Our ion chromatographs go to water and food labs, and the people running them are tired of injecting by hand. I'd like you to design a bench autosampler to stand beside the instrument and run overnight. It must hold 100 standard 1.5 mL septum vials (12 x 32 mm) and leave no more than 0.2 mL in each. From the worst-placed vial to being ready to deliver should take 6 s at most. Caps can need 30 N to pierce. Samples are dilute acids and caustics measured for trace ions, so no metal may touch them. It must take the glass syringes our customers stock (1/4-28, 60 mm stroke): 1 mL as standard, dosed in steps of 0.2 µL or finer, and up to 10 mL for some. The sample leaves by a 1.6 mm tube with a 10-32 fitting; the injection valve is in the chromatograph.

It gets 350 mm of width on a 600 mm deep bench, with 650 mm under the shelf, and one person lifts it, so 22 kg at most. Up to 40 N of bottles stand on top. A leaking pump must stop the run, and so must anyone reaching in. It runs on 115 or 230 V through a C14 inlet, with a 3 A C13 outlet for an accessory. Data ports are USB B, 9-way and 37-way D-subs and a 12-way header of 3.81 mm pitch, plus a socket for a second dosing unit later. IEC 61010-1 applies.

We'll build 1,200 a year and I'd like the works cost under 2,000 euros. We're an ordinary instrument maker: machining, sheet metal, moulding, finishing, electronics and assembly in house or nearby, with suppliers for castings, extrusions, stampings and catalogue parts.

---

**A hundred vials in 350 mm**

Something has to reach 100 septa, push with 30 N, and carry the sample to a fixed outlet. A carousel fits the width only if the vials stand in several rings. It then still needs a radial and a vertical axis, so it saves none, and its bearing and drive lie where spills go. A tray that slides under the needle is no better: 233 mm of tray with its handle, moving 231 mm to reach the ports, takes 464 mm of depth. I keep the tray still and move the needle in X, Y and Z. Ten by ten vials on pitches of 17 and 20 mm, with the ports behind them, need 153 by 231 mm of reach; I give the arm 156 by 250 mm. Z travels 80 mm and stops 2 mm above the glass inside the vial. That leaves 2 x 72 mm² = 0.145 mL.

The bridge runs on two 10 mm rods. Only the right side, seen from behind, is driven; the left side floats in an acetal fork, so the rods needn't be exactly parallel. With the head far left, about 12 N rests on the fork and drags with some 2.4 N. Over 270 mm of bridge and 47 mm between bush centres, that loads each driven bush with 2.4 x 270 / 47 = 14 N, and starting at 2 m/s² adds as much. The two bushes then drag with 2 x 28 x 0.2 = 11 N, which the screw's 47 N overcomes.

A belt axis would be simple, but a 20-tooth pulley moves 40 mm a turn, or 0.2 mm a step. That is all the play the needle has in the injection port's gland. A Tr8x12 screw gives 0.06 mm a step. At 150 mm/s it turns at 750 rpm; a 4 mm lead would need 2,250. The slowest transfer is 80/60 + 231/150 + 66/60 = 4.0 s, plus short ramps.

All five axes use one 42 mm stepper, which I take at 0.15 N m running:

- **X and Y:** at 60% screw efficiency, 2π x 0.15 x 0.6 / 0.012 = 47 N. Accelerating about 2 kg at 2 m/s² takes 4 N.
- **Z, lead 4:** at 40%, 94 N. It needs 41 N at most, against the needle's overload spring. A screw under 50% efficient doesn't run back, so Z has no brake.

Each of the arm's screws has a fixed bearing at the belt end and a sliding one on a 45 N wave spring, so no length has to match exactly. On Z that spring also holds the screw up against its fixed bearing while it lifts the 23 N of the vial hold-down springs.

**A plastic needle that pierces**

A steel needle would pierce easily, but it puts metal in the sample. I use PPSU, which bears acid and lye and costs less than PEEK. It is 2.5 mm across with a 0.8 mm bore. Alone it would fail: from its hub to the foot that steadies it above the cap, 84 mm stand free, and it buckles at about 13 N. A bonded steel sheath shortens that to 32 mm, which raises the limit to 85 N. The sheath leaves 36 mm bare, and only 31 mm enters the vial, so steel stays out.

The needle's hub is sprung in its holder at 33 N, rising to 41 N after 4 mm. A switch opens after 1 mm. On a solid cap that means a crash; in the injection port it means the needle has found its seat. There, 35 N presses a 60° land into a cone. Even 24 bar on the land's 1.9 mm circle pushes back with only 7 N. An O-ring above backs up the seat. The foot comes down with the needle, stops 1 mm above the cap, and keeps the vial in the tray as the needle leaves.

**Dosing, above and apart**

The pump stack is about 247 mm high. Inside the cabinet it would fill the rear bay and put liquid beside the mains. It goes in a tower on top, with its own board, where the syringe is in view. A second unit needs only a socket and an address.

The Z screw's 4 mm lead would give 0.33 µL a step with the 1 mL syringe. An M8 x 1.25 screw on the motor's shaft gives 1.25/200 x 16.7 mm² = 0.10 µL. At 20% efficiency it gives 150 N. The 1 mL syringe gets half the current, so a blocked line sees less pressure. A thrust bearing takes the plunger's force, and a 65 N spring keeps the screw on it when the syringe fills. The bought rotary valve is turned through a 2:1 belt with 0.3 N m.

The needle line is about 2.4 m of 0.8 mm bore. It holds 1.2 mL, more than a full 1 mL stroke, so with the standard syringe sample never reaches the valve. With a larger one, the firmware must keep each draw below 1.2 mL.

**Mains behind, liquid in front**

A bulkhead 100 mm from the rear closes off the power bay. Inlet, outlet, switch and supply all lie behind it, and no liquid line enters. The controller lies flat above, parts downward, with its D-subs, header and syringe sockets along the rear edge. The pump's well drains by hose into a cup with the leak sensor, low in the drip tray. The drip tray's own sump runs out through the left wall. Nylon washers seal the cover's screws.

The bottle well has no drain. With an even rim it would hold little more than a litre, and a bigger spill would run over at the rear right, down toward the mains inlet. So its right rim has a lip 90 mm wide and 8 mm lower, which starts 60 mm in front of the power switch. The well holds 0.9 litres up to the lip. Before the rear rim runs over, the lip carries 1.7 x 0.09 x 0.008^1.5 = 0.00011 m³/s, or about 0.1 litres a second. Whether a bottle that falls over stays within that is to be tested.

Flat cables stand on edge and roll in level loops from wall to bridge and from bridge to head. The needle line rolls with them, and a third loop follows Z.

**Making 1,200 a year**

The cabinet is 1.5 mm sheet, laser-cut and bent; dies for panels this size wouldn't pay. The rear panel's 110 vent slots are turret-punched five at a time. Sheet of 2 mm would add about 3.6 kg and use up most of the weight margin. Bottles rest on a steel roof under the cover: 40 N in the middle of 261 mm, carried by a strip 100 mm wide, gives 70 MPa.

The cover, with its wells, lip and drain spigot, is one ABS moulding, 3.5 mm thick. Door and tower shells are ABS too, the trays PP. The arm's plates are milled 6061: castings would need the same reamed bores and a tool besides.

The head is built first, then the bridge round it, and the bridge is threaded on its driven rod before the posts are screwed to the base. Bulkhead, walls, top frame, controller, roof, rear panel and cover follow. The tower hooks its heel under a stud and takes two screws at the front, so it comes off for service without opening the cabinet.

**Against the brief**

- 100 vials, at most 0.2 mL left: met, 0.145 mL, as long as the needle's height is set within 0.7 mm.
- 6 s: met by calculation, about 4.1 s with ramps.
- 30 N piercing: met for motor and needle. The X rods bend, though, and the tip may lean 0.3 to 1 mm, depending on how firmly their ends are held. To be tested.
- No metal in the sample: met; beyond the vial it meets only plastics and the port's FKM ring, whose life in caustic is to be tested.
- Syringes: met, 0.10 µL a step at 1 mL; barrels up to 20 mm across pass.
- Outlet tube: met, 10-32 port.
- Width: met with the door shut or open at right angles, 307 mm over switch and grommets; opened further, the door swings out in front of the neighbour on the hinge side. The hoses on that side must bend within the rest.
- Depth: met, 535 mm with the tower's cable; plugs have 88 mm behind the rear panel.
- Height: met, 579 mm.
- 22 kg: I estimate 17 to 19 kg; to be weighed.
- 40 N of bottles: met, 70 MPa in the roof, where even soft steel sheet yields only at about 140 MPa.
- Leak stop: to be tested. The sensor watches the pump's drain; a small spill in the tray may run off unseen.
- Reaching in: met for the arm; as the door opens, one switch contact puts the arm's drivers to sleep and another holds them in reset. Firmware has to stop the pump then: to be tested. Missed at the tower, where syringe and slider move in the open and no switch notices a hand. Before release, both need a guard with a switch that stops the run.
- Mains, outlet and data ports: met, with a spare syringe socket. At 115 V the outlet's 3 A leave 2 A of the 5 A fuses, or 230 VA, for a load that the controller's fuse holds to 4 x 24 = 96 W.
- IEC 61010-1: not met while the tower is open; to be tested once it has its guard and switch.
- 2,000 euros: not costed. One motor type, plain lead screws, no encoders, PPSU and die-free sheet serve it.

I accept some weak spots. Without encoders, lost steps show only at the next homing, so the firmware must home before each vial, or an overnight run could sample the wrong ones. The cover's well rims run to about 5 mm thick and may sink a little. The large panels' edges are brushed by hand.

One I can't accept: the open tower. Its guard has to open by hand for a new syringe, let three tubes out and clear the coil of needle line that hangs in front. Its switch needs an input on the pump board that stops both motors there. That is still to be worked out, and the model has neither guard nor switch.

design.py (build123d, millimetres) builds the pieces and their assembly, and ends with product, the parts list, where each made piece names the folder of its shop programs. Its other words: bodies: what moves as one, the first standing still; joins: how the copies of a body hold; joints: a tree, each at 0 in the pose drawn; stops: copies that meet at the end of a range; couples: gears, screws, belts and cables; followers: pushed along until they touch; springs: their two ends; cables: drawn only; order: each copy with the way it comes from, and how far; show: about six seconds of the product at work; carries: the load of its use; yearly: how many are made in a year; spec: the ratings, loads, sizes and flows of such a product; drives: what moves each axis; tools: tool points with their payload; unit: two parts of one bought reducer or screw. Part 1 of 5:

FILE: design.py
"""The rear panel lies at y = 0 and the door at the far end of +y. Cabinet pieces are drawn about the middle of the
rear edge on the bench; bridge and head pieces about the needle's line; small and bought pieces about their own axis."""

import math
from functools import cache

from build123d import *


# ---- Sheet and fasteners
T, BEND = 1.5, 1.2  # every bent piece: thickness, inside radius
KNEE = T + BEND  # from an outer face to the end of a bend
PITCH = {2.5: 0.45, 3: 0.5, 4: 0.7}
CLEAR = {2.5: 2.9, 3: 3.4, 4: 4.5}
LEAD_IN = 0.5
CLINCH_HOLE, STANDOFF_D, GROMMET_HOLE = 5.4, 4.2, 12
SHUT_OFF = 4  # mouldings: the lean of an opening's edge, where the mould's halves shut on each other

# ---- Cabinet
# Base, walls and rear panel are too large to tumble: their cut edges are brushed 0.2 by hand, and drawn square
HALF = 150
DEPTH = 488
UNDER = 9
FLOOR = UNDER + T
SEAM = 260
FLANGE, REAR_FLANGE = 20, 14
LIP_HALF, LIP_TOP, PANEL_FOOT = 119, 21, 19.5
OUTLET, OUTLET_CUT = (-129.5, 36.5), (30, 24.5)
INLET, INLET_CUT = (130.5, 40), (28, 31)
LEFT_NOTCH, RIGHT_NOTCH = (-109.7, 53.3), (110.7, 60.3)  # inner corners of the rear panel's notches round outlet and inlet
EAR_X, EAR_OVER = 104, 5  # the base's ears behind them: inner edge, and height above the lowest panel screw
LIP_HOLE, EAR_RELIEF = (0, 14.5), 2
PANEL_NICKS, NICK = [(s * 103, PANEL_FOOT) for s in (-1, 1)], (3, 4)  # in the rear panel's lower edge
EDGE_X = 145.5
EDGE_SCREWS = {-1: [(-EDGE_X, z) for z in (61, 157.5, 252)], 1: [(EDGE_X, z) for z in (67, 157.5, 252)]}
SHELF_SCREWS = [(-52, 79.5), (62, 79.5)]
VENT, VENT_PITCH, VENT_COUNT, VENT_ROWS = (12.7, 3.2), (19, 6.35), (11, 5), (25, 231.6)
LEDGE_TOP, LEDGE_HALF, LEDGE_DEPTH, LEDGE_GROMMET = 267, 143, 26, (-134, 13)
RAIL_X, RAIL_TOP, RAIL_START = 145, 296, 4
LABELS = {"approval": (-141, -80, 72, 88), "outlet": (-139.5, -83.5, 57.5, 71), "rating": (66, 142, 62, 99), "port": (-126, 122, 312, 335)}
FILM = 0.25
FRONT_LIP_HALF, FRONT_LIP_TOP = 126, 38
POWER_SWITCH, ROCKER_CUT = (70, 150), (19.2, 12.9)  # in the right wall, so that mains stays in the power bay
FEET = [(s * 122, y) for s in (-1, 1) for y in (75, 440)]
WALL_SCREW_X, WALL_TABS = 138, [(45, 122), (150, 462)]
WALL_SCREWS = {s: [(s * WALL_SCREW_X, y) for y in (60, 200, 415)] for s in (-1, 1)}
WALL_GROMMETS = [(235, 24), (235, 60)]  # drain hose and inject line
EARTH_STUD, LUG_T, TOOTHED_T, NUT_T = (100, 55), 0.8, 0.5, 3.2
BULKHEAD_Y, BULKHEAD_FLANGE, BULKHEAD_SCREWS = 100, 18, [(-90, 111), (90, 111)]
BULKHEAD_GROMMET = (-10, 225)  # 24 V; no liquid line enters the power bay
SHELF_Z, SHELF_X, SUPPLY, SUPPLY_AT = 68, (-80, 90), (159, 30, 97), (0, 52)
SHELF_VENTS, SHELF_VENT_COUNT = [(sum(SHELF_X) / 2, y) for y in (14, 75)], (8, 3)
SUPPLY_SCREWS = [(SUPPLY_AT[0] + s * 58.5, SUPPLY_AT[1]) for s in (-1, 1)]
FAN_AT, FAN, FAN_HOLES = (-20, 68), (60, 15), 50
FRAME_START, FRAME_END, FRAME_WINDOW = 28, 478, (124, 122)
ROOF_SCREWS = {s: [(s * 136.5, y) for y in (60, 260)] for s in (-1, 1)}
FRAME_SCREWS = {s: [(s * 136.5, 440)] for s in (-1, 1)}
ROOF_TOP, ROOF_HALF, ROOF_LEGS = 312.5, 130.5, (34, 290)
ROOF_GROMMET = (134, 277)  # the waste tube passes the left leg ahead of the bulkhead

# ---- Connector recess
STRIP_Y, STRIP_Z = 10, (289, 320)
STRIP_SCREWS = [(s * 76.5, 302) for s in (-1, 1)]
CARD_SCREWS = [(s * 108.5, 302) for s in (-1, 1)]
PLATE_Y, PLATE_HALF, RUN_Z = 27, 135, 290
BOARD_FACE, BOARD_T = 285.5, 1.6
DSUB_Z = BOARD_FACE - 6.25
DSUBS = {37: (-90.5, 63.5), 9: (-34, 25)}  # ways: middle, fixing centres
HEADER_X, HEADER_WAYS, HEADER_PITCH = 52, 12, 3.81
SYRINGE_SOCKETS = (87, 107.5)
PLATE_WINDOWS, PLATE_HOLE = [(-126, -55), (-50, -18), (26.5, 118.5)], (124.5, 277.5)
USB_WINDOW = (-1, 13)  # lets the USB lead's plug through
USB_BRACKET, USB_AT, USB_SCREW = (-9.5, 17.5, 270.5, STRIP_Z[1]), (6, 280), (-4.5, 280)
USB_BRACKET_SCREWS = [(-3, 315.5), (11, 315.5)]
BOARD_HALF, BOARD_Y = 127, (30, 116)
BOARD_POSTS = [(-120, 52), (120, 52), (22, 52), (-120, 108), (120, 108), (22, 92)]
BOARD_JACKS, BOARD_PEGS = 9.12, (7.7, 2.5)  # the D-subs' fixing holes and the Micro-Fit sockets' pegs, from the rear edge
HARNESS = dict(zip(("panel", "usb", "guard", "power", "y", "x", "z"), range(-96, 73, 28)))  # sockets along the inner edge
POLES = {"panel": 11, "usb": 4, "guard": 10, "y": 7, "x": 8, "z": 9, "plunger": 7, "host": 8, "valve": 9}  # no two alike on a board
XH_PITCH, VH_PITCH, POWER_POLES, POWER_PINS_Y = 2.5, 3.96, 4, BOARD_Y[1] - 10.5  # JST XH for the leads, JST VH for the supply

# ---- Top cover
COVER_DEPTH, COVER_WALL, COVER_DRAFT, COVER_EDGE = 512, 3.5, 2.2, 3
COVER_INSIDE, WELL_INSIDE, BROW_INSIDE = COVER_WALL / 2, 1, 2.5  # radii under the outer edge, the wells' tight rims (more would sink) and the brow
CROWN_TOP, CROWN_X, CROWN_R, CROWN_RISE = 362, -30, 1100, 4
CROWN_TURN = (372, 200)  # where the crown starts to round off toward the front, and its radius there
NOTCH_TOP = 310
HOOD_FOOT, HOOD_TOP, HOOD_FLAT, HOOD_SIDE = 235, 449, (376, 400), 84  # its rear slope, produced, meets z = 308 at HOOD_FOOT
HOOD_EDGE, HOOD_BLEND, BROW_BLEND, WELL_EDGE = 7, 12, 5, 2
WELL_FLOOR, WELL_DRAFT = ROOF_TOP + COVER_WALL, 2
SEAT_WELL = [(-131, 22, 8), (-55, 22, 16), (-55, 138, 7.5), (-38.5, 138, 7.5), (-38.5, 22, 7), (38.5, 22, 7), (38.5, 193, 12), (-131, 193, 30)]
BOTTLE_WELL = [(57, 20, 30), (131, 20, 14), (131, 293, 50), (-131, 293, 55), (-131, 208, 20), (57, 208, 14)]
SMALL_WELL, SMALL_WELL_FLOOR = [(98, 314, 17), (134, 314, 17), (134, 378, 17), (98, 378, 17)], 345
SPILL_LIP = [(140, 344, 6), (230, 344, 6), (270, 384, 1), (100, 384, 1)]  # (y, z) through the right rim: the bottle well overflows here, forward of inlet and power switch
COVER_SCREWS = [(-95, 60), (95, 60), (-85, 250), (85, 250)]
LINE_HOLE, LINE_HOLE_D = (0, 390), 9  # the needle line goes in through the hood's top
WELL_DRAIN, WELL_SPIGOT = (-118, 147), (4.6, 7.6, 12)  # drains the pump's well: bore, outside, length
PANEL_X, PANEL_DOWN, PANEL, PANEL_BODY = -31, 75, (190, 110), (150, 56)  # display and keypad on the front slope
CLIP_AT = (57, 353)

# ---- Door
DOOR_HALF, DOOR_Z, DOOR_Y, DOOR_WALL = 149, (FLOOR + 1.5, 258), (492, 510), 3
PIVOT, PIN_D, PIN_LONG, PIN_HEAD, PIN_COLLAR = (-141, 501), 6, 8, 10, 2
DOOR_OPEN, STRAP_T = 204, 3
WINDOW, WINDOW_Z, PANE_LAP, PANE_T = (200, 150), 140, 7, 3
CATCH, DOOR_SWITCH, SWITCH_CUT = (138, 100), (138, 200), (9, 16)
SWITCH_PRESSED, SWITCH_SHROUD = 3, (8.4, 12, 10)  # the plunger's height with the door shut; bore, outside and height of its shroud

# ---- Deck, trays and ports
DECK_TOP, DECK_HALF, DECK_FOOT, DECK_Y = 36, 98, 115, (188, 462)
DECK_SCREWS = [(s * 108, y) for s in (-1, 1) for y in (205, 400)]
VIAL_D, VIAL_H, VIAL_FLOOR = 11.6, 34, 45
VIAL_X = [17 * (k - 4.5) for k in range(10)]
VIAL_Y = [286 + 20 * k for k in range(10)]
TRAY_HALF, TRAY_Y, TRAY_TOP, TRAY_WALL, TRAY_KEY = 92, (270, 482), 66, 2, 14  # one front corner is cut off by TRAY_KEY
CUP_WALL = 0.7 * TRAY_WALL
HANDLE_HALF, HANDLE_Y, HANDLE_Z, TRAY_ARCH = 55, (476, 503), (70, 92), (25, 5)
DRIP_START, DRIP_TOP, DRIP_WALL, DRIP_PLAY = 215, 52, 2, 0.3
DRIP_FLOOR, SUNK = DECK_TOP + DRIP_WALL, 3
DRIP_KNEE, DRIP_LIP, DRIP_FLARE = 42, 50, 21  # the walls lean out by DRIP_FLARE degrees between these two heights
DRIP_SCREWS, DRIP_BOSS = [(s * 70, 259) for s in (-1, 1)], (8.5, 8)
STOP_R, STOP_TOP, STOP_DRAFT = 8, 76, 5
TRAY_STOPS = [(s * 45, TRAY_Y[0] - DRIP_PLAY - STOP_R) for s in (-1, 1)]
PORT_Y, PORT_TOP, PORT_SHELF = 235, VIAL_FLOOR + VIAL_H, 67.5
INJECT_X, WASH_X, LEAK_X, DRAIN = -40, (0, 40), -72, (20, PORT_Y)
PORT_THREAD, FLUSH_THREAD = (10, 0.75), (16, 1)
PORT_WEB, LEAK_HOSE, HOSE_D = 208, (LEAK_X, 57), 8
SUMP, LEAK_CUP = (WASH_X[0] - 12, WASH_X[1] + 12, PORT_Y - 12, PORT_Y + 12), (LEAK_X - 10, LEAK_X + 10, PORT_Y - 14, PORT_Y + 12)
DRIP_SPIGOT = 5.5
PORT_SCREWS, TRAY_SENSOR_SCREWS = [(s * 65, 198) for s in (-1, 1)], [(60, 243), (76, 243)]
FLUID_THREAD, INJECT_THREAD, GLAND_THREAD = (6.35, 0.907), (4.83, 0.794), (6, 0.5)  # 1/4-28 and 10-32, flat bottom; M6x0.5

# ---- Drive parts that the axes share
MOTOR, MOTOR_LONG, MOTOR_HOLES, MOTOR_PILOT, SHAFT, SHAFT_LONG = 42, 34, 31, 22, 5, 24  # NEMA 17
BEARING, SEAT_GRIP, JOURNAL_GRIP = (5, 16, 5), 0.01, 0.006  # 625; seats M7, journals k5
SEAT_PLAY, WAVE = 0.02, (12, 15.7, 1.6)  # each screw's far bearing slides in its seat, against a wave spring: bore, outside, fitted height
BELT_CENTRES, PULLEY_GAP, BELT_LANE = 45, 1, (7.75, 13.75)  # 130-2GT on two 20-tooth pulleys
SCREW_D, NUT_BODY, NUT_FLANGE, NUT_HOLES = 8, (10.2, 11.5), (22, 3.5), 16  # Tr8 flange nut
LEAD = {"Y": 12, "X": 12, "Z": 4, "plunger": 1.25}
PLATE, SEAT = 10, 5  # end plates; depth of their rod and bearing seats
ROD_PLAY, BUSH_LONG, BUFFER, OVERRUN = 0.05, 15, 8, 2  # the buffers stand OVERRUN beyond the working travel
SENSOR_HOLES, SENSOR_OFF = 19, 8  # light barriers; from the flag's face to the beam
FLAG_HOLES, FLAG_FOOT, FLAG_GAP = (9, 16), 8.5, 6
CLAMP_OFF, RIBBON_Z, LANE = 2.5, 213, 2.1  # the flat cables stand upright, so far off their clamps' backs, and roll at this height, a lane to each lead
WALL_CLAMP, BRIDGE_CLAMP, HEAD_CLAMP = (290, RIBBON_Z), (-60, RIBBON_Z), (0, RIBBON_Z - 4.5)
CLIP_OFF, RAIL_CLIP, ROOF_CLIP, WALL_CLIP = 2.6, (365, 284), (266, 284), (271, 250)  # these lead the needle line down the right side
LEAD_CLIP, LEAD_OFF = (10, 18, 8), 4  # clips that keep the round leads out of the arm's way; a lead lies so far off their backs
BULKHEAD_CLIP_Z, CROSS_CLIP, LEG_CLIPS_Y, LEG_CLIP_Z, DOOR_CLIP = 185, (40, 118), (165, 275), 300, (420, 274)  # on bulkhead, roof, its legs and the right rail

# ---- Travel and pose
NEEDLE_X, NEEDLE_Y = VIAL_X[4], VIAL_Y[2]
X_REACH, Y_REACH, Z_TRAVEL, FOOT_TRAVEL, STROKE = 78, (220, 470), 80, 20, 60
Z_OVERRUN, PLUNGER_OVERRUN = 0.5, (1.5, 0.5)  # to the hard stops: under the needle holder; below and above the slider

# ---- Y stage
Y_AXIS, Y_ROD, Y_ROD_Z, Y_SCREW_Z = 135, 10, 135, 109
Y_SPAN = (140, 472)  # between the posts
POST_HALF, POST_TOP = 11, 146
POST_SCREWS, POST_TIE = (-5.5, 5.5), 64
POST_Y = (Y_SPAN[0] - PLATE / 2, Y_SPAN[1] + PLATE / 2)
Y_MOTOR = (Y_AXIS - BELT_CENTRES, Y_SCREW_Z)
Y_CARRIAGE_Y, Y_CARRIAGE_BOTTOM, Y_FLAG_X = (-70, -8), 92, 130
Y_CARRIAGE_SCREWS, Y_CARRIAGE_DOWELS, DOWEL = [(-52, 122), (-16, 122)], [(-62, 122), (-25, 122)], (4, 12)
FORK_Y, FORK_SCREWS = (-60, -36), [(-48, Y_ROD_Z + s * 11) for s in (-1, 1)]

# ---- X bridge and head
BRIDGE_HALF = 114
X_AXIS, X_RODS_Z, X_SCREW_Z, ROD = -48, (160, 202), 181, 8
X_MOTOR = (X_AXIS - BELT_CENTRES, X_SCREW_Z)
HEAD_HALF, HEAD_Y, HEAD_STEP, HEAD_Z, SHELF_TOP = 26, (-60, 17), -36, (146, 218), 158
X_FLAG_Y = -53
Z_AXIS, Z_RODS_X, Z_SPAN = -20, (-18, 18), 112
TOP_PLATE_Z = SHELF_TOP + Z_SPAN
Z_MOTOR = (0, Z_AXIS - BELT_CENTRES)
HOLDER_Z, HOLDER_BACK, Z_FLAG_Y = (241, 259), -33, -16.5
STRIPPER_X, STRIPPER_ROD, FOOT_Z = (-14, 14), 5, (100, 108)
NEEDLE_D, NEEDLE_BORE, NEEDLE_TIP, NEEDLE_BARE, NEEDLE_FLANGE = 2.5, 0.8, VIAL_FLOOR + 3 + Z_TRAVEL, 36, (4.2, 0.5)
NEEDLE_POINT, NEEDLE_LAND, SEAT_CONE, NEEDLE_CONE = 1.5, 1.9, 30, 15  # across the tip and the end of its sealing land; half angles of land and cone
SHEATH_D, SHEATH_WALL, HUB_D, HUB_SOCKET = 3.5, 0.4, 8, 8
CLIP_GROOVE, CLIP_D, CLIP_T = 4, 9, 0.7  # DIN 6799 4
HUB_GROOVE, HUB_CLIP_D, HUB_CLIP_T = 7, 14, 0.9  # DIN 6799 7
HUB_LIFT, HUB_TRIP, HUB_ROOM = 4, 1, 16  # the hub gives way so far, and its switch opens after so much; the hole that its spring dips through
HUB_FLANGE, HUB_SLEEVE = (15, 1), (8.2, 10, 16)  # the flange of the hub's bush; bore, outside and length of the sleeve that ends its lift
SWITCH_AT, SWITCH_BODY, SWITCH_HOLES, SWITCH_STROKE = (0, 11.5), (18.5, 7, 5.3), 13, (-0.3, 1)  # the overload switch, on the holder
VIAL_SENSOR, VIAL_SENSOR_HOLES = (0, 12.5), 16  # under the carriage
ARM_Z, ARM_SCREWS_Y, ARM_CLAMP, ARM_GAP = (210, 217.5), (-54, -40), (0, 233), 1  # the line arm passes between X buffer and flag, and beside the holder
TOP_PLATE_HALF, TOP_PLATE_Y = MOTOR / 2 + 1, (Z_MOTOR[1] - MOTOR / 2 + 1, Z_AXIS + 12)
GUARD_TOP, GUARD_SCREWS = TOP_PLATE_Z + 30, [(Z_MOTOR[1] + s * 6, TOP_PLATE_Z + PLATE / 2) for s in (-1, 1)]

# ---- Tower
TOWER_HALF, TOWER_TOP, TOWER_R, TOWER_SEAM, TOWER_CABLE = 35, 579, 10, 0.3, 441
TOWER_Y, TOWER_WALL, TOWER_WINDOW = (25, 135), 2.5, (24, 563)  # front face, wall and window

# ---- Syringe pump
PUMP_HALF, PUMP_BACK, PUMP_AXIS, PUMP_FRAME_Y, PUMP_FRAME_TOP = 27, 74, 102, (125, 131), 567
RAILS = [(s * 18, PUMP_AXIS) for s in (-1, 1)]
BLOCK_Z = (354, 364)
THRUST = (10, 18, 5.5)  # thrust ball bearing F10-18M
HOUSING_Z = (BLOCK_Z[1] + Z_SPAN, BLOCK_Z[1] + Z_SPAN + 14)
BLOCK_MID, HOUSING_MID = sum(BLOCK_Z) / 2, sum(HOUSING_Z) / 2
PUMP_FRAME_SCREWS = [(s * 8, z) for z in (BLOCK_MID, HOUSING_MID) for s in (-1, 1)]
SHELL_BLOCK_Y, SPACERS = 111, [(42, 342), (42, 555)]
SHELL_SCREWS = [(SHELL_BLOCK_Y, BLOCK_MID), (SHELL_BLOCK_Y, HOUSING_MID), *SPACERS]
PUMP_BOARD_SCREWS = [(s * 22.5, z) for z in (BLOCK_MID, HOUSING_MID) for s in (-1, 1)]
PUMP_SOCKETS, PUMP_SOCKET_X = {"plunger": 372, "host": TOWER_CABLE, "valve": 466}, -6  # their tails stand clear of the flag's way
CAP_SCREWS = [(-9, PUMP_AXIS + 9), (9, PUMP_AXIS + 9), (0, PUMP_AXIS - 12.5)]
END_BEARING_Z, END_LIP = HOUSING_Z[0] + 1.8, 1.5  # the bearing floats just above the lip that keeps it in
SLIDER_TOP = HOUSING_Z[0] - PLUNGER_OVERRUN[1]
SLIDER_Z, SLIDER_Y, SLIDER_POCKET, LUG = (SLIDER_TOP - 30, SLIDER_TOP), (88, 112), (10, 11), (5, 8)
LUG_RIB, RIB_STEP = (137, 132), SLIDER_Z[0] + 14  # the rib's front below and above its step, which stays under the barrel's end
PLUNGER_FLAG_X = 8
NUT_BALL, NUT_D, NUT_FLAT, CUP, CUP_LAND = 10, 16, 6.5, (9, 13), 0.6
SYRINGE_Y, VALVE_Z, VALVE_AF = 143, 548, 24
VALVE_TEETH, VALVE_CENTRES, VALVE_PLATE_Y = 40, 30.3, 93  # 122-2GT
VALVE_MOTOR = (0, VALVE_Z - VALVE_CENTRES)
VALVE_POSTS = [(s * 19, z) for s in (-1, 1) for z in (511, 559)]
VALVE_PULLEY_Y, VALVE_SENSOR_Z, DISC_D, DISC_SCREWS = 96, VALVE_Z + 25, 38, [(-8, 0), (8, 0)]
DISC_Y = VALVE_PULLEY_Y + 16
VALVE_SENSOR_SCREWS = [(0, DISC_Y + T / 2 + s * SENSOR_HOLES / 2) for s in (-1, 1)]
TOWER_FOOT_Y, TOWER_FOOT_TOP, FOOT_UPRIGHT = (29, 157), WELL_FLOOR + PLATE, (23, 8)  # the upright's half width and thickness
FOOT_UPRIGHT_SCREWS, FOOT_SCREWS = [(s * 14, 338.5) for s in (-1, 1)], [(s * 18, 151) for s in (-1, 1)]
WASHER_T, FOOT_SEAL = 0.8, (7.2, 0.8)  # nylon sealing washers; the recesses for the O-rings under the foot's toe
STUD_AT, STUD_D, STUD_HEAD, STUD_LONG, STUD_SLIDE = (0, 35), 9, (14, 2), PLATE + 0.15 - WASHER_T, 13.5  # the foot's heel slides under the stud's head


# ---------------------------------------------------------------- Sketches and features

WAY = {"x": Vector(1, 0, 0), "y": Vector(0, 1, 0), "z": Vector(0, 0, 1)}


def outline(corners):
    """A sketch through corners (u, v), or (u, v, radius) where they are rounded."""
    points, runs = [Vector(*c[:2]) for c in corners], []
    for k, (corner, here) in enumerate(zip(corners, points)):
        back, on = (points[k - 1] - here).normalized(), (points[(k + 1) % len(points)] - here).normalized()
        r, half = (corner[2] if len(corner) > 2 else 0), math.radians(back.get_angle(on)) / 2
        runs.append([here + back * (r / math.tan(half)), here + (back + on).normalized() * (r / math.sin(half) - r),
            here + on * (r / math.tan(half))] if r else [here])
    edges = []
    for run, following in zip(runs, runs[1:] + runs[:1]):
        if len(run) == 3:
            edges.append(Edge.make_three_point_arc(*run))
        if (following[0] - run[-1]).length > 1e-6:
            edges.append(Edge.make_line(run[-1], following[0]))
    return Face(Wire(edges))


def rect(u0, u1, v0, v1, r=0):
    return outline([(u0, v0, r), (u1, v0, r), (u1, v1, r), (u0, v1, r)])


def centred(at, size, r=0):
    return rect(at[0] - size[0] / 2, at[0] + size[0] / 2, at[1] - size[1] / 2, at[1] + size[1] / 2, r)


def discs(spots, d):
    return [Pos(*at) * Face(Wire.make_circle(d / 2)) for at in spots]


def hexagon(across, turn=0):
    return outline([tuple(Vector(across / math.sqrt(3), 0).rotate(Axis.Z, turn + 60 * k))[:2] for k in range(6)])


def square(at, side):
    return [(at[0] + a * side / 2, at[1] + b * side / 2) for a in (-1, 1) for b in (-1, 1)]


def pair(at, apart, along):
    """Two spots about at, apart along the sketch's first (0) or second (1) axis."""
    return [(at[0] + s * apart / 2 * (1 - along), at[1] + s * apart / 2 * along) for s in (-1, 1)]


def grid(at, pitch, count):
    return [(at[0] + pitch[0] * (i - (count[0] - 1) / 2), at[1] + pitch[1] * j) for j in range(count[1]) for i in range(count[0])]


def beside(path, gap, closed=False):
    """The corners of a line that runs gap to the left of path, with the hand of each turn."""
    points, out = [Vector(*p[:2]) for p in path], []
    for k, here in enumerate(points):
        a = (here - points[k - 1]).normalized() if k or closed else None
        b = (points[(k + 1) % len(points)] - here).normalized() if k < len(points) - 1 or closed else None
        a, b = (b if a is None else a), (a if b is None else b)
        p = here + Vector(-a.Y - b.Y, a.X + b.X) * (gap / (1 + a.dot(b)))
        out.append((p.X, p.Y, round(math.copysign(1, a.cross(b).Z)) * (a.cross(b).length > 1e-6)))
    return out


def bent(path):
    """The section of a sheet whose one face follows path; the metal lies to the left of it."""
    radius = lambda turn, inside: 0 if not turn else BEND if turn == inside else KNEE
    return outline([(u, v, radius(turn, -1)) for u, v, turn in beside(path, 0)] + [(u, v, radius(turn, 1)) for u, v, turn in beside(path, T)][::-1])


def grown(corners, by):
    """Rounded corners, given anticlockwise, moved outward."""
    return [(u, v, max(c[2] + turn * by, 0.5)) for c, (u, v, turn) in zip(corners, beside(corners, -by, closed=True))]


def plane(axis, level):
    """Sketch planes: across x it holds (y, z), across y (x, z), across z (x, y)."""
    return {"x": Plane.YZ.offset(level), "y": Plane.XZ.offset(-level), "z": Plane.XY.offset(level)}[axis]


def pad(axis, sketch, start, end, mode=Mode.ADD):
    """Extrudes a sketch, or several, along an axis."""
    faces = [plane(axis, start) * f for f in (sketch if isinstance(sketch, list) else [sketch])]
    extrude(faces, amount=abs(end - start), dir=WAY[axis] * math.copysign(1, end - start), mode=mode)


def cut(axis, sketch, start, end):
    pad(axis, sketch, start, end, Mode.SUBTRACT)


def holes(axis, spots, d, start, end):
    cut(axis, discs(spots, d), start, end)


def places(axis, spots, level, sign=1):
    """Locations at spots on a sketch plane, their z pointing along the axis or against it."""
    return [Plane(plane(axis, level).from_local_coords(at), plane(axis, level).x_dir, WAY[axis] * sign).location for at in spots]


def spun(profile):
    """A solid of revolution about z from corners (r, z)."""
    return Solid.revolve(Plane.XZ * outline(profile), 360, Axis.Z)


def sink(axis, spots, mouth, sign, profile):
    add([at * spun(profile) for at in places(axis, spots, mouth, sign)], mode=Mode.SUBTRACT)


def seats(axis, spots, d, mouth, depth):
    """Flat-bottomed seats with a lead-in; depth counts along the axis, with its sign."""
    sink(axis, spots, mouth, math.copysign(1, depth), [(0, 0), (d / 2 + LEAD_IN, 0), (d / 2, LEAD_IN), (d / 2, abs(depth)), (0, abs(depth))])


def bores(axis, spots, d, start, end):
    """Through bores with a lead-in at both mouths."""
    long = end - start
    sink(axis, spots, start, 1, [(0, 0), (d / 2 + LEAD_IN, 0), (d / 2, LEAD_IN), (d / 2, long - LEAD_IN), (d / 2 + LEAD_IN, long), (0, long)])


def blind_thread(d, depth, pitch=None):
    """The room of a blind tapped hole: thread, three pitches of drilled hole, and the drill's point."""
    pitch = pitch or PITCH[d]
    core, deep = (d - pitch) / 2, depth + 3 * pitch
    return [(0, 0), (d / 2, 0), (d / 2, depth), (core, depth), (core, deep), (0, deep + core * math.tan(math.radians(20)))]


def tapped(axis, spots, d, mouth, depth):
    sink(axis, spots, mouth, math.copysign(1, depth), blind_thread(d, abs(depth)))


def drafted(corners, start, end, draft, axis="z"):
    """A solid from rounded corners at start that narrows by draft toward end."""
    way = WAY[axis] * math.copysign(1, end - start)
    face = plane(axis, start) * outline(corners)
    return Solid.extrude_taper(face if face.normal_at().dot(way) > 0 else -face, way * abs(end - start), draft)


def box_corners(u0, u1, v0, v1, r):
    return [(u0, v0, r), (u1, v0, r), (u1, v1, r), (u0, v1, r)]


def slope(draft, run):
    return abs(run) * math.tan(math.radians(draft))


# ---------------------------------------------------------------- Covers

def crown_height(x, y):
    return CROWN_TOP - CROWN_R + math.sqrt(CROWN_R**2 - (x - CROWN_X) ** 2) + slope(CROWN_RISE, y)


def well(corners, floor, wall):
    """A well's room, or with wall the bulge that it makes below; its corners hold at the crown's height."""
    top = HOOD_TOP - 45
    room = drafted(grown(corners, wall + slope(WELL_DRAFT, top - CROWN_TOP)), top, floor - wall, WELL_DRAFT)
    return room.fillet(wall + WELL_EDGE, room.faces().sort_by(Axis.Z)[0].edges()) if wall else room


@cache
def cover_body(wall=0):
    """The top cover as one solid; with wall, the room that lies so far inside it."""
    low, diagonal = SEAM - 10 * bool(wall), wall * math.sqrt(2)
    along = Vector(0, 1, 0).rotate(Axis.X, CROWN_RISE)
    above_seam = lambda e: e.bounding_box().min.Z > SEAM + 1
    with BuildPart() as hood:
        pad("x", outline([(HOOD_FOOT + diagonal, 308), (COVER_DEPTH + 30, 308), (COVER_DEPTH + 30, HOOD_TOP - wall),
            (HOOD_FLAT[0] + diagonal - wall, HOOD_TOP - wall, 14 - wall)]), -HALF - 10, HALF)
        add(drafted(grown(box_corners(-HALF - 30, HOOD_SIDE, 0, COVER_DEPTH + 60, 12), -wall), SEAM, HOOD_TOP + 5, COVER_DRAFT), mode=Mode.INTERSECT)
    turn = Plane((CROWN_X, CROWN_TURN[0], crown_height(CROWN_X, CROWN_TURN[0])), (-1, 0, 0), along)
    with BuildPart() as p:
        with BuildSketch(turn) as section:
            with Locations((0, -CROWN_R)):
                Circle(CROWN_R - wall)
            with Locations((0, -80)):
                Rectangle(3 * HALF, 170, mode=Mode.INTERSECT)
        extrude(section.sketch, amount=-COVER_DEPTH)
        revolve(section.sketch, Axis(turn.from_local_coords((0, -CROWN_TURN[1])), (-1, 0, 0)), 90)
        pad("z", rect(-HALF - 5, HALF + 5, -5, COVER_DEPTH + 5), low, HOOD_TOP + 5, Mode.INTERSECT)
        add(hood.part)
        pad("z", rect(-HALF - 5, HALF + 5, -5, COVER_DEPTH + 5), low, HOOD_TOP + 5, Mode.INTERSECT)
        inland = lambda e: -HALF < e.center().X < HALF and 0 < e.center().Y < COVER_DEPTH and above_seam(e)
        fillet(creases(p.part, lambda e: inland(e) and e.center().Z > crown_height(e.center().X, e.center().Y) + 5), HOOD_EDGE - wall)
        fillet(creases(p.part, inland), HOOD_BLEND + wall)
        brow = HOOD_FLAT[1] - diagonal + wall
        cut("x", outline([(brow - 20, HOOD_TOP - wall + 20), (brow + 150, HOOD_TOP - wall - 150), (brow + 150, HOOD_TOP + 20)]), -HALF - 9, HALF + 9)
        rear = 8 + COVER_INSIDE * bool(wall)  # keeps the inside of the rear corners round up to the crown
        plan = [(-HALF, 0, rear), (HALF, 0, rear), (HALF, COVER_DEPTH, 14), (-HALF, COVER_DEPTH, 14)]
        fillet(creases(p.part, inland), BROW_INSIDE if wall else BROW_BLEND)
        add(drafted(grown(plan, slope(COVER_DRAFT, SEAM - low) - wall), low, HOOD_TOP + 5, COVER_DRAFT), mode=Mode.INTERSECT)
        fillet(creases(p.part, above_seam, 35), COVER_INSIDE if wall else COVER_EDGE)
        add([well(SEAT_WELL, WELL_FLOOR, wall), well(BOTTLE_WELL, WELL_FLOOR, wall), well(SMALL_WELL, SMALL_WELL_FLOOR, wall)], mode=Mode.SUBTRACT)
        fillet(creases(p.part, above_seam, 35), WELL_INSIDE if wall else WELL_EDGE)
        cut("x", outline(grown(SPILL_LIP, wall)), BOTTLE_WELL[1][0] - 10, HALF + 10)
    return p.part


def creases(solid, wanted, least=10):
    """The edges of a solid where its faces turn by more than least degrees."""
    sides = {}
    for face in solid.faces():
        for edge in face.edges():
            sides.setdefault(edge, []).append(face)
    return [e for e, f in sides.items() if len(f) == 2 and wanted(e) and f[0].normal_at(e @ 0.5).get_angle(f[1].normal_at(e @ 0.5)) > least]


def cover_notch():
    """The opening in the cover's rear wall, run out to the rear."""
    inner = lambda z: HALF - COVER_WALL + 0.3 - (z - SEAM) * slope(COVER_DRAFT, 1)
    with BuildPart() as p:
        pad("y", outline([(-inner(SEAM - 10), SEAM - 10), (inner(SEAM - 10), SEAM - 10), (inner(NOTCH_TOP), NOTCH_TOP, 2),
            (-inner(NOTCH_TOP), NOTCH_TOP, 2)]), -80, 9)
    return p.part


PANEL_PLANE = Plane((PANEL_X, HOOD_FLAT[1] + PANEL_DOWN / math.sqrt(2), HOOD_TOP - PANEL_DOWN / math.sqrt(2)), (-1, 0, 0), (0, 1, 1))


def cover_openings():
    """Display window, needle line hole, drain and screw holes: the core's steel rises through them."""
    at, half = PANEL_PLANE.origin, (PANEL_BODY[0] / 2 + 3, PANEL_BODY[1] / math.sqrt(8) + 5)
    window = drafted(box_corners(at.X - half[0], at.X + half[0], at.Y - half[1], at.Y + half[1], 5), at.Z - 40, at.Z + 30, 1)
    pin = lambda spot, d, top: Pos(*spot, top) * spun([(0, -20), (d / 2 + slope(1, 20), -20), (d / 2, 0), (0, 0)])
    return [window, pin(LINE_HOLE, LINE_HOLE_D, HOOD_TOP), pin(WELL_DRAIN, WELL_SPIGOT[0], WELL_FLOOR),
        *(pin(at, CLEAR[4], WELL_FLOOR) for at in [*COVER_SCREWS, *FOOT_SCREWS, STUD_AT])]


def make_top_cover():
    r, long = WELL_SPIGOT[1] / 2, WELL_SPIGOT[2]
    with BuildPart() as p:
        add(cover_body())
        add([cover_body(COVER_WALL), cover_notch()], mode=Mode.SUBTRACT)
        add(Pos(*WELL_DRAIN, ROOF_TOP) * spun([(0, -long), (r - slope(1, long), -long), (r, 0), (0, 0)]))  # takes the leak hose
        add(cover_openings(), mode=Mode.SUBTRACT)
    return p.part


@cache
def tower_body(wall=0):
    """The right half of the tower, run on past its open lower end; with wall, the room so far inside it."""
    start = -5 if wall else TOWER_SEAM
    side = grown(box_corners(*TOWER_Y, WELL_FLOOR - 60, TOWER_TOP, TOWER_R + 1), slope(1, start - TOWER_SEAM) * bool(wall) - wall)
    with BuildPart() as p:
        add(drafted(side, start, TOWER_HALF - wall, 1, "x"))
        fillet(p.faces().sort_by(Axis.X)[-1].edges(), TOWER_R - 1 - wall)
    return p.part


def tower_bosses():
    """Four hollow bosses that reach in to the pump."""
    boss = [(0, 0), (5, 0), (5.2, TOWER_HALF - PUMP_HALF - 1), (0, TOWER_HALF - PUMP_HALF - 1)]
    return [at * spun(boss) for at in places("x", SHELL_SCREWS, PUMP_HALF)]


def tower_recesses():
    deep = TOWER_HALF - PUMP_HALF
    return [at * spun([(0, 0), (1.7, 0), (1.7, 2), (3.3, 2), (3.5, deep), (0, deep)]) for at in places("x", SHELL_SCREWS, PUMP_HALF)]


def tower_notches():
    """The front window, the halves of the cable hole and of the stud's way in, and the open lower end; each runs on outward."""
    low, seam = WELL_FLOOR - 70, -5
    notch = lambda x, z, r=0: outline([(seam, low), (x, low), (x, z, r), (seam, z + slope(SHUT_OFF, x - seam))])
    with BuildPart() as window:
        pad("y", notch(*TOWER_WINDOW, 4), TOWER_Y[1] - 8, TOWER_Y[1] + 80)
    with BuildPart() as cable:
        pad("y", discs([(0, TOWER_CABLE)], 6.6), TOWER_Y[0] - 80, TOWER_Y[0] + 8)
    with BuildPart() as heel:
        pad("y", notch(7.5, TOWER_FOOT_TOP + 8, 2), TOWER_Y[0] - 80, TOWER_Y[0] + 8)
    with BuildPart() as end:
        pad("y", notch(TOWER_HALF + 2, WELL_FLOOR + 0.5), TOWER_Y[0] - 80, TOWER_Y[1] + 80)
    return [window.part, cable.part, heel.part, end.part]


def make_tower_shell(side):
    with BuildPart() as p:
        add(tower_body())
        add(tower_body(TOWER_WALL), mode=Mode.SUBTRACT)
        add(tower_bosses())
        for opening in tower_recesses() + tower_notches():
            add(opening, mode=Mode.SUBTRACT)
        if side < 0:
            mirror(about=Plane.YZ, mode=Mode.REPLACE)
    return p.part


@cache
def door_body(wall=0):
    """The door as one solid, with the finger hollow at its free edge; with wall, the room so far inside it."""
    start = DOOR_Y[0] - 5 * bool(wall)
    with BuildPart() as p:
        add(drafted(grown(box_corners(-DOOR_HALF, DOOR_HALF, *DOOR_Z, 4.5), slope(1, DOOR_Y[0] - start) - wall), start, DOOR_Y[1] - wall, 1, "y"))
        fillet(p.faces().sort_by(Axis.Y)[-1].edges(), 4 - wall)
        add(drafted(grown(box_corners(114, 132, 115, 185, 7), wall), DOOR_Y[1] + 1, DOOR_Y[1] - 9 - wall, 3, "y"), mode=Mode.SUBTRACT)
    return p.part


def door_window():
    return drafted(box_corners(-WINDOW[0] / 2, WINDOW[0] / 2, WINDOW_Z - WINDOW[1] / 2, WINDOW_Z + WINDOW[1] / 2, 16), DOOR_Y[1] - DOOR_WALL - 1,
        DOOR_Y[1], 3, "y")


def door_pin_seats(reach=0):
    """Hinge pin holes, each under a flat spot; reach runs them on outward for the side cores."""
    seat = [(0, -reach), (5.2 + slope(1, reach), -reach), (5.2, 0.5), (PIN_D / 2, 0.5), (PIN_D / 2, DOOR_WALL + 0.6), (0, DOOR_WALL + 0.6)]
    return [at * spun(seat) for at in places("z", [PIVOT], DOOR_Z[0]) + places("z", [PIVOT], DOOR_Z[1], -1)]


def make_door():
    inner = DOOR_Y[1] - DOOR_WALL
    with BuildPart() as p:
        add(door_body())
        add([door_body(DOOR_WALL), door_window()], mode=Mode.SUBTRACT)
        long = inner - DEPTH
        add(places("y", [CATCH], DEPTH)[0] * spun([(4, 0), (5.5, 0), (5.7, long), (3.2, long), (3.4, 3), (4, 3)]))  # takes the magnet
        long = inner - DEPTH - SWITCH_PRESSED
        add(places("y", [DOOR_SWITCH], inner - long)[0] * spun([(2, 0), (3.4, 0), (3.7, long), (1.7, long)]))  # reaches into the door switch's shroud
        add(door_pin_seats(), mode=Mode.SUBTRACT)
    return p.part


def make_window():
    with BuildPart() as p:
        pad("z", centred((0, 0), [v + 2 * PANE_LAP for v in WINDOW], 20), 0, PANE_T)
    return p.part


def make_hinge_pin():
    # Screwed to the sheet by its collar; the door turns on the shank
    r = PIN_D / 2 - 0.1
    with BuildPart() as p:
        add(spun([(0, 0), (PIN_HEAD / 2, 0), (PIN_HEAD / 2, PIN_COLLAR), (r, PIN_COLLAR), (r, PIN_LONG - LEAD_IN), (r - LEAD_IN, PIN_LONG), (0, PIN_LONG)]))
        holes("z", [(0, 0)], 3, 0, PIN_LONG)
    return p.part


def make_hinge_strap():
    """Lies under the base's hinge tab and leads the door's load back to the front post."""
    with BuildPart() as p:
        pad("z", rect(-Y_AXIS - 12, -Y_AXIS + 12, POST_Y[1] - 6, PIVOT[1] + 6, 4), UNDER - STRAP_T, UNDER)
        holes("z", POST_FEET[4:6], CLEAR[4], UNDER - STRAP_T, UNDER)
        holes("z", [PIVOT], CLEAR[3], UNDER - STRAP_T, UNDER)
    return p.part


def make_label(name):
    """Blank polyester film."""
    x0, x1, z0, z1 = LABELS[name]
    with BuildPart() as p:
        pad("z", centred((0, 0), (x1 - x0, z1 - z0), 1.5), 0, FILM)
    return p.part


# ---------------------------------------------------------------- Cabinet

def vents(at, count):
    return [centred(spot, VENT, VENT[1] / 2) for spot in grid(at, VENT_PITCH, count)]


def make_base():
    """The ears on its rear lip carry outlet and inlet; the lowest panel screws hold their tips."""
    wide, ear_screws = HALF - 1, [EDGE_SCREWS[s][0] for s in (-1, 1)]
    with BuildPart() as p:
        pad("x", bent([(T, LIP_TOP), (T, UNDER), (20, UNDER)]), -LIP_HALF, LIP_HALF)
        pad("x", bent([(DEPTH - 20, UNDER), (DEPTH, UNDER), (DEPTH, FRONT_LIP_TOP)]), -FRONT_LIP_HALF, FRONT_LIP_HALF)
        relief, tab = KNEE + T, PIVOT[1] + 7
        pad("z", outline([(-wide, T + relief), (wide, T + relief), (wide, DEPTH - relief), (PIVOT[0] + 8, DEPTH - relief), (PIVOT[0] + 8, tab, 6),
            (-wide, tab, 6)]), UNDER, FLOOR)
        pad("y", [rect(*sorted((s * EAR_X, s * wide)), UNDER + KNEE, z + EAR_OVER) for s, (_, z) in zip((-1, 1), ear_screws)], T, 2 * T)
        cut("y", [centred(OUTLET, OUTLET_CUT, 1), centred(INLET, INLET_CUT, 1)], T, 2 * T)  # IEC 60320 snap-in cut-outs
        cut("y", [rect(*sorted((s * (wide - EAR_RELIEF), s * wide)), UNDER + KNEE, LIP_TOP) for s in (-1, 1)], T, 2 * T)
        holes("y", ear_screws, 3, T, 2 * T)
        holes("y", [LIP_HOLE], 2.5, T, 2 * T)
        holes("z", WALL_SCREWS[-1] + WALL_SCREWS[1] + BULKHEAD_SCREWS + [PIVOT], CLEAR[3], UNDER, FLOOR)
        holes("z", POST_FEET, CLEAR[4], UNDER, FLOOR)
        holes("z", FEET, CLINCH_HOLE, UNDER, FLOOR)
        holes("z", [EARTH_STUD], 4, UNDER, FLOOR)
        holes("z", DECK_SCREWS, 3, UNDER, FLOOR)
    return p.part


POST_FEET = [(s * Y_AXIS + dx, y) for y in POST_Y for s in (-1, 1) for dx in POST_SCREWS]


def make_side_wall(side):
    """side: -1 left, 1 right."""
    lip, rear = HALF - FLANGE, HALF - REAR_FLANGE
    with BuildPart() as p:
        pad("x", rect(T + KNEE, DEPTH - KNEE, FLOOR + KNEE, SEAM - KNEE), HALF - T, HALF)
        pad("z", bent([(rear, T), (HALF, T), (HALF, 20)]), EDGE_SCREWS[side][0][1] + EAR_OVER + 1, SEAM - KNEE)
        pad("z", bent([(HALF, DEPTH - 20), (HALF, DEPTH), (lip, DEPTH)]), FLOOR + KNEE, SEAM - KNEE)
        pad("y", bent([(HALF, SEAM - 20), (HALF, SEAM), (lip, SEAM)]), FRAME_START, DEPTH - 2 * KNEE)
        for tab in WALL_TABS:
            pad("y", bent([(lip, FLOOR), (HALF, FLOOR), (HALF, FLOOR + 20)]), *tab)
        holes("y", [(EDGE_X, z) for _, z in EDGE_SCREWS[side][1:]], 3, T, 2 * T)
        holes("x", [(y, POST_TIE) for y in POST_Y], STANDOFF_D, HALF - T, HALF)
        holes("z", WALL_SCREWS[1], 3, FLOOR, FLOOR + T)
        holes("z", ROOF_SCREWS[1] + FRAME_SCREWS[1], 3, SEAM - T, SEAM)
        if side > 0:
            cut("y", centred(DOOR_SWITCH, SWITCH_CUT), DEPTH - T, DEPTH)
            cut("x", centred(POWER_SWITCH, ROCKER_CUT), HALF - T, HALF)
        else:
            holes("x", WALL_GROMMETS, GROMMET_HOLE, HALF - T, HALF)
            mirror(about=Plane.YZ, mode=Mode.REPLACE)
    return p.part


def make_rear_panel():
    with BuildPart() as p:
        pad("y", outline([(LEFT_NOTCH[0], PANEL_FOOT), (RIGHT_NOTCH[0], PANEL_FOOT), RIGHT_NOTCH, (HALF, RIGHT_NOTCH[1]), (HALF, SEAM), (-HALF, SEAM),
            (-HALF, LEFT_NOTCH[1]), LEFT_NOTCH]), 0, T)
        pad("x", bent([(LEDGE_DEPTH, LEDGE_TOP), (0, LEDGE_TOP), (0, SEAM)]), -LEDGE_HALF, LEDGE_HALF)
        for row in VENT_ROWS:
            cut("y", vents((0, row), VENT_COUNT), 0, T)
        cut("y", [centred(at, NICK) for at in PANEL_NICKS], 0, T)
        holes("y", EDGE_SCREWS[-1] + EDGE_SCREWS[1] + SHELF_SCREWS, CLEAR[3], 0, T)
        holes("z", [LEDGE_GROMMET], GROMMET_HOLE, LEDGE_TOP - T, LEDGE_TOP)
    return p.part


def make_bulkhead():
    """Parts the power bay from the sample compartment."""
    y, tip, half = BULKHEAD_Y, BULKHEAD_Y + BULKHEAD_FLANGE, HALF - FLANGE - 2
    with BuildPart() as p:
        pad("x", bent([(tip, SEAM), (y, SEAM), (y, FLOOR), (tip, FLOOR)]), -half, half)
        pad("y", rect(-HALF + 2, HALF - 2, FLOOR + KNEE + 2, SEAM - KNEE - 2), y, y + T)
        holes("z", BULKHEAD_SCREWS, 3, FLOOR, SEAM)
        holes("y", SHELF_SCREWS, CLEAR[3], y, y + T)
        holes("y", [BULKHEAD_GROMMET], GROMMET_HOLE, y, y + T)
    return p.part


def make_supply_shelf():
    top = SHELF_SCREWS[0][1] + 6
    with BuildPart() as p:
        pad("x", bent([(T, top), (T, SHELF_Z), (BULKHEAD_Y, SHELF_Z), (BULKHEAD_Y, top)]), *SHELF_X)
        holes("y", SHELF_SCREWS, 3, 0, BULKHEAD_Y)
        holes("z", SUPPLY_SCREWS, CLEAR[3], SHELF_Z, SHELF_Z + T)
        for field in SHELF_VENTS:
            cut("z", vents(field, SHELF_VENT_COUNT), SHELF_Z, SHELF_Z + T)
    return p.part

def make_top_frame():
    """Ties the walls together; its two upright rails guide the cover's skirts."""
    half, start = FRAME_WINDOW
    with BuildPart() as p:
        pad("y", bent([(-RAIL_X, RAIL_TOP), (-RAIL_X, SEAM), (RAIL_X, SEAM), (RAIL_X, RAIL_TOP)]), FRAME_START, FRAME_END)
        for s in (-1, 1):
            pad("x", rect(RAIL_START, FRAME_START, SEAM + KNEE, RAIL_TOP), s * (RAIL_X - T), s * RAIL_X)
        cut("z", rect(-half, half, start, FRAME_END + 20, 8), SEAM, SEAM + T)
        neck, tip = -RAIL_X + KNEE + T, PIVOT[1] + 4.5
        pad("z", outline([(neck, FRAME_END), (-half, FRAME_END), (-half, tip, 4), (-RAIL_X, tip, 4), (-RAIL_X, FRAME_END + 4),
            (neck, FRAME_END + 4)]), SEAM, SEAM + T)
        holes("z", [at for s in (-1, 1) for at in ROOF_SCREWS[s] + FRAME_SCREWS[s]] + BULKHEAD_SCREWS + [PIVOT], CLEAR[3], SEAM, SEAM + T)
        holes("z", square(FAN_AT, FAN_HOLES), 3, SEAM, SEAM + T)
        holes("z", [FAN_AT], FAN[0] - 4, SEAM, SEAM + T)
    return p.part


def make_card_tray():
    """Carries the controller; its rear wall is the connector plate, which steps back to the strip."""
    floor, flange = SEAM + T, STRIP_Y + T
    with BuildPart() as p:
        pad("x", bent([(PLATE_Y, floor + 10), (PLATE_Y, floor), (BOARD_Y[1] + 2, floor)]), -BOARD_HALF, BOARD_HALF)
        pad("x", bent([(flange, STRIP_Z[1]), (flange, RUN_Z), (PLATE_Y, RUN_Z), (PLATE_Y, floor + KNEE + T)]), -PLATE_HALF, PLATE_HALF)
        cut("y", [rect(x0, x1, BOARD_FACE - 11, BOARD_FACE + 0.3) for x0, x1 in [*PLATE_WINDOWS, USB_WINDOW]], PLATE_Y, PLATE_Y + T)
        holes("y", [PLATE_HOLE], 3, PLATE_Y, PLATE_Y + T)
        holes("y", STRIP_SCREWS + USB_BRACKET_SCREWS, 3, flange, flange + T)
        holes("y", CARD_SCREWS, CLEAR[4], flange, flange + T)
        holes("z", BOARD_POSTS, STANDOFF_D, floor, floor + T)
        holes("z", BULKHEAD_SCREWS, CLEAR[3], floor, floor + T)
        cut("z", centred(FAN_AT, (FAN[0], FAN[0])), floor, floor + T)
    return p.part


def make_strip():
    with BuildPart() as p:
        pad("y", rect(-LEDGE_HALF, LEDGE_HALF, *STRIP_Z, 1), STRIP_Y, STRIP_Y + T)
        cut("y", [rect(x - 5, x + 5, z - 5.5, STRIP_Z[1] + 10, 5) for x, z in CARD_SCREWS], STRIP_Y, STRIP_Y + T)
        holes("y", STRIP_SCREWS + USB_BRACKET_SCREWS, CLEAR[3], STRIP_Y, STRIP_Y + T)
    return p.part


def make_usb_bracket():
    with BuildPart() as p:
        pad("y", rect(*USB_BRACKET, 1), STRIP_Y - T, STRIP_Y)
        cut("y", centred(USB_AT, (13.4, 12.4)), STRIP_Y - T, STRIP_Y)  # USB type B body
        holes("y", USB_BRACKET_SCREWS, CLEAR[3], STRIP_Y - T, STRIP_Y)
        holes("y", [USB_SCREW], 2.5, STRIP_Y - T, STRIP_Y)
    return p.part


def make_roof():
    """Bears the wells and the tower, and shields the controller."""
    foot, leg, tip, flange = SEAM + T, ROOF_HALF, RAIL_X - KNEE, STRIP_Y + 2 * T
    with BuildPart() as p:
        pad("y", bent([(tip, foot + T), (leg, foot + T), (leg, ROOF_TOP), (-leg, ROOF_TOP), (-leg, foot + T), (-tip, foot + T)]), *ROOF_LEGS)
        pad("x", bent([(ROOF_LEGS[0], ROOF_TOP), (flange, ROOF_TOP), (flange, RUN_Z + 4)]), -leg + 5, leg - 5)
        holes("z", ROOF_SCREWS[-1] + ROOF_SCREWS[1], CLEAR[3], foot, foot + T)
        holes("z", [*COVER_SCREWS, *FOOT_SCREWS, STUD_AT], CLINCH_HOLE, ROOF_TOP - T, ROOF_TOP)
        holes("z", [WELL_DRAIN], HOSE_D + 3, ROOF_TOP - T, ROOF_TOP)
        holes("x", [ROOF_GROMMET], GROMMET_HOLE, -leg, T - leg)
        holes("y", CARD_SCREWS, CLINCH_HOLE, flange, flange + T)
        holes("y", STRIP_SCREWS, 5, flange, flange + T)
    return p.part


def make_deck():
    foot = FLOOR + T
    with BuildPart() as p:
        pad("y", bent([(DECK_FOOT, foot), (DECK_HALF, foot), (DECK_HALF, DECK_TOP), (-DECK_HALF, DECK_TOP), (-DECK_HALF, foot), (-DECK_FOOT, foot)]), *DECK_Y)
        holes("z", DECK_SCREWS, CLEAR[3], FLOOR, foot)
        holes("z", DRIP_SCREWS + PORT_SCREWS, 3, DECK_TOP - T, DECK_TOP)
        cut("z", [outline(grown(box_corners(*hollow, 6), DRIP_WALL + 0.5)) for hollow in (SUMP, LEAK_CUP)], DECK_TOP - T, DECK_TOP)
        holes("x", WALL_GROMMETS[:1], GROMMET_HOLE, -DECK_HALF, -DECK_HALF + T)
    return p.part


# ---------------------------------------------------------------- Trays and ports

def tray_corners(rear):
    """The plan of both trays: the cut corner lets the vial tray in one way only."""
    front = TRAY_Y[1]
    return [(-TRAY_HALF, rear, 6), (TRAY_HALF, rear, 6), (TRAY_HALF, front - TRAY_KEY, 6), (TRAY_HALF - TRAY_KEY, front, 6), (-TRAY_HALF, front, 6)]


def drip_body(wall=0):
    """The drip tray as one solid, with its flared rim, sump and leak cup; with wall, the room so far inside it."""
    around, top, floor = DRIP_PLAY + DRIP_WALL, DRIP_TOP + bool(wall), DECK_TOP + wall
    knee = grown(tray_corners(DRIP_START + around), around + slope(2, DRIP_KNEE - DECK_TOP) - wall)
    lip = grown(knee, slope(DRIP_FLARE, DRIP_LIP - DRIP_KNEE))
    with BuildPart() as p:
        add(drafted(knee, DRIP_KNEE, floor, 2))
        add(drafted(lip, DRIP_LIP, DRIP_KNEE, DRIP_FLARE))
        add(drafted(grown(lip, slope(2, top - DRIP_LIP)), top, DRIP_LIP, 2))
        add([drafted(grown(box_corners(*hollow, 6), DRIP_WALL - wall), floor, floor - SUNK, 2) for hollow in (SUMP, LEAK_CUP)])
    return p.part


def drip_spigot():
    return places("z", [DRAIN], DECK_TOP - SUNK, -1)[0] * spun([(0, 0), (4, 0), (3.9, DRIP_SPIGOT), (0, DRIP_SPIGOT)])


def tray_stops(wall=0):
    """Two cones that halt the vial tray above the rim and lead it down; with wall, their hollows."""
    radius = lambda z: STOP_R - wall - slope(STOP_DRAFT, 1) * (z - DRIP_FLOOR)
    low, top = DRIP_FLOOR - wall, STOP_TOP - wall
    return [Pos(*at) * spun([(0, low), (radius(low), low), (radius(top), top, 3 - wall), (0, top)]) for at in TRAY_STOPS]


def make_drip_tray():
    """The whole floor runs off into the sunk sump; the pump's leaks come first to the sensor's cup."""
    boss, high = DRIP_BOSS
    with BuildPart() as p:
        add(drip_body())
        add(drip_body(DRIP_WALL), mode=Mode.SUBTRACT)
        add(tray_stops())
        add(tray_stops(DRIP_WALL), mode=Mode.SUBTRACT)
        add([at * spun([(0, 0), (boss / 2, 0), (boss / 2 - 0.2, high - DRIP_WALL), (0, high - DRIP_WALL)]) for at in places("z", DRIP_SCREWS, DRIP_FLOOR)])
        add(drip_spigot())
        sink("z", DRIP_SCREWS, DECK_TOP + high, -1, [(0, 0), (1.85, 0), (1.7, high), (0, high)])
        sink("z", [DRAIN], DRIP_FLOOR - SUNK, -1, [(0, 0), (2.7, 0), (2.5, DRIP_SPIGOT + DRIP_WALL), (0, DRIP_SPIGOT + DRIP_WALL)])
    return p.part


def tray_body(wall=0):
    """The vial tray and its handle as one solid, before the pockets; with wall, the room so far inside it."""
    def block(corners, top):
        solid = drafted(grown(corners, -wall), DRIP_FLOOR - bool(wall), top - wall, 1)
        return solid.fillet(3 - wall, solid.faces().sort_by(Axis.Z)[-1].edges())

    with BuildPart() as p:
        add(block(tray_corners(TRAY_Y[0]), TRAY_TOP))
        add(block(box_corners(-HANDLE_HALF, HANDLE_HALF, *HANDLE_Y, 6), HANDLE_Z[1]))
    return p.part


def tray_pockets(wall=0):
    """The rooms for a hundred 12 x 32 vials; with wall, the cups round them."""
    r, deep = VIAL_D / 2 + 0.15 + wall, TRAY_TOP - VIAL_FLOOR
    pocket = spun([(0, 0), (r + 0.5, 0), (r, deep), (0, deep)])
    return [at * pocket for at in places("z", [(x, y) for y in VIAL_Y for x in VIAL_X], TRAY_TOP - TRAY_WALL * bool(wall), -1)]


def tray_feet(wall):
    """Each cup runs on down to the drip tray's floor as a ring, which takes the needle's thrust."""
    r, top = VIAL_D / 2 + 0.15, VIAL_FLOOR - TRAY_WALL
    foot = spun([(r + 0.1, DRIP_FLOOR), (r + wall - 0.1, DRIP_FLOOR), (r + wall, top), (r, top)])
    return [at * foot for at in places("z", [(x, y) for y in VIAL_Y for x in VIAL_X], 0)]


def tray_arches():
    """The fingers go in under the hollow handle, over the drip tray's rim; spills run out by the arch in the rear skirt. Both run on outward."""
    (arch, high), low, under, rim = TRAY_ARCH, DRIP_FLOOR - 1, HANDLE_Z[0], DRIP_TOP + 3
    back, root, far, half = TRAY_Y[1] - 2 * TRAY_WALL, TRAY_Y[1] + 1, HANDLE_Y[1] + 80, HANDLE_HALF + 1
    foot = half + slope(SHUT_OFF, under - low)
    with BuildPart() as fingers:
        pad("x", outline([(back, low), (far, low), (far, under), (root + under - rim, under, 4), (root, rim), (back, rim)]), -foot - 1, foot + 1)
        pad("y", outline([(-foot, low), (foot, low), (half, under), (-half, under)]), back, far, Mode.INTERSECT)
    with BuildPart() as spills:
        pad("y", outline([(-arch - 1, low), (arch + 1, low), (arch, DRIP_FLOOR + high, 2), (-arch, DRIP_FLOOR + high, 2)]), TRAY_Y[0] - 80, TRAY_Y[0] + 3)
    return [fingers.part, spills.part]


def make_vial_tray():
    with BuildPart() as p:
        add(tray_body())
        add(tray_body(TRAY_WALL), mode=Mode.SUBTRACT)
        add(tray_arches(), mode=Mode.SUBTRACT)
        add(tray_pockets(CUP_WALL))
        add(tray_feet(CUP_WALL))
        add(tray_pockets(), mode=Mode.SUBTRACT)
    return p.part


def make_port_bracket():
    with BuildPart() as p:
        pad("x", bent([(DECK_Y[0] + 3, DECK_TOP), (PORT_WEB + T, DECK_TOP), (PORT_WEB + T, PORT_SHELF - T), (PORT_Y + 16, PORT_SHELF - T)]), -85, 85)
        holes("z", PORT_SCREWS, CLEAR[3], DECK_TOP, DECK_TOP + T)
        holes("z", [(x, PORT_Y) for x in (INJECT_X, WASH_X[0], LEAK_X)], PORT_THREAD[0] + 0.3, PORT_SHELF - T, PORT_SHELF)
        holes("z", [(WASH_X[1], PORT_Y)], FLUSH_THREAD[0] + 0.3, PORT_SHELF - T, PORT_SHELF)
        holes("y", [LEAK_HOSE], HOSE_D, PORT_WEB, PORT_WEB + T)  # grips the leak hose
        holes("z", TRAY_SENSOR_SCREWS, 3, PORT_SHELF - T, PORT_SHELF)
    return p.part


PORT_HEAD, PORT_MOUTH, PORT_THREAD_LONG, PORT_TAIL = PORT_TOP - PORT_SHELF, 7, 8.5, -24
GLAND_HEAD, GLAND_LONG, GLAND_THREADED, GLAND_BORE, GLAND_RELIEF = (16, 2), 12.5, 7.3, NEEDLE_D + 0.2, (5.3, 1.5)
INJECT_HEAD, SEAL_RECESS, INJECT_TAIL = PORT_HEAD - GLAND_HEAD[1], (4.25, 1.35), -13.5
SEAL_TOP, SEAL_RING, FOOT_RING = INJECT_HEAD - GLAND_LONG, (2.4, 1), (5, 1)
SEAT_MOUTH, SEAT_TOP = NEEDLE_D + 0.1, SEAL_TOP - SEAL_RECESS[1]
INJECT_TIP = SEAT_TOP - (SEAT_MOUTH - NEEDLE_POINT) / 2 / slope(SEAT_CONE, 1)  # where the needle's tip seats

# A port's bore, from the top: each diameter and the height at which it ends
INJECT_BORES = [(GLAND_THREAD[0], INJECT_HEAD - GLAND_THREADED - 0.7), (5.5, SEAL_TOP), (SEAL_RECESS[0], SEAT_TOP),
    (NEEDLE_BORE, INJECT_TAIL + 6), (4.1, INJECT_TAIL + 4.7), (INJECT_THREAD[0], INJECT_TAIL)]
WASTE_BORES, FLUSH_BORES = [(5, -16), (2.5, PORT_TAIL)], [(12, PORT_HEAD - 4), (4, PORT_TAIL + 2), (0, PORT_TAIL)]
OVERFLOW_D, OVERFLOW_AT = 2.5, (0, 4.5)
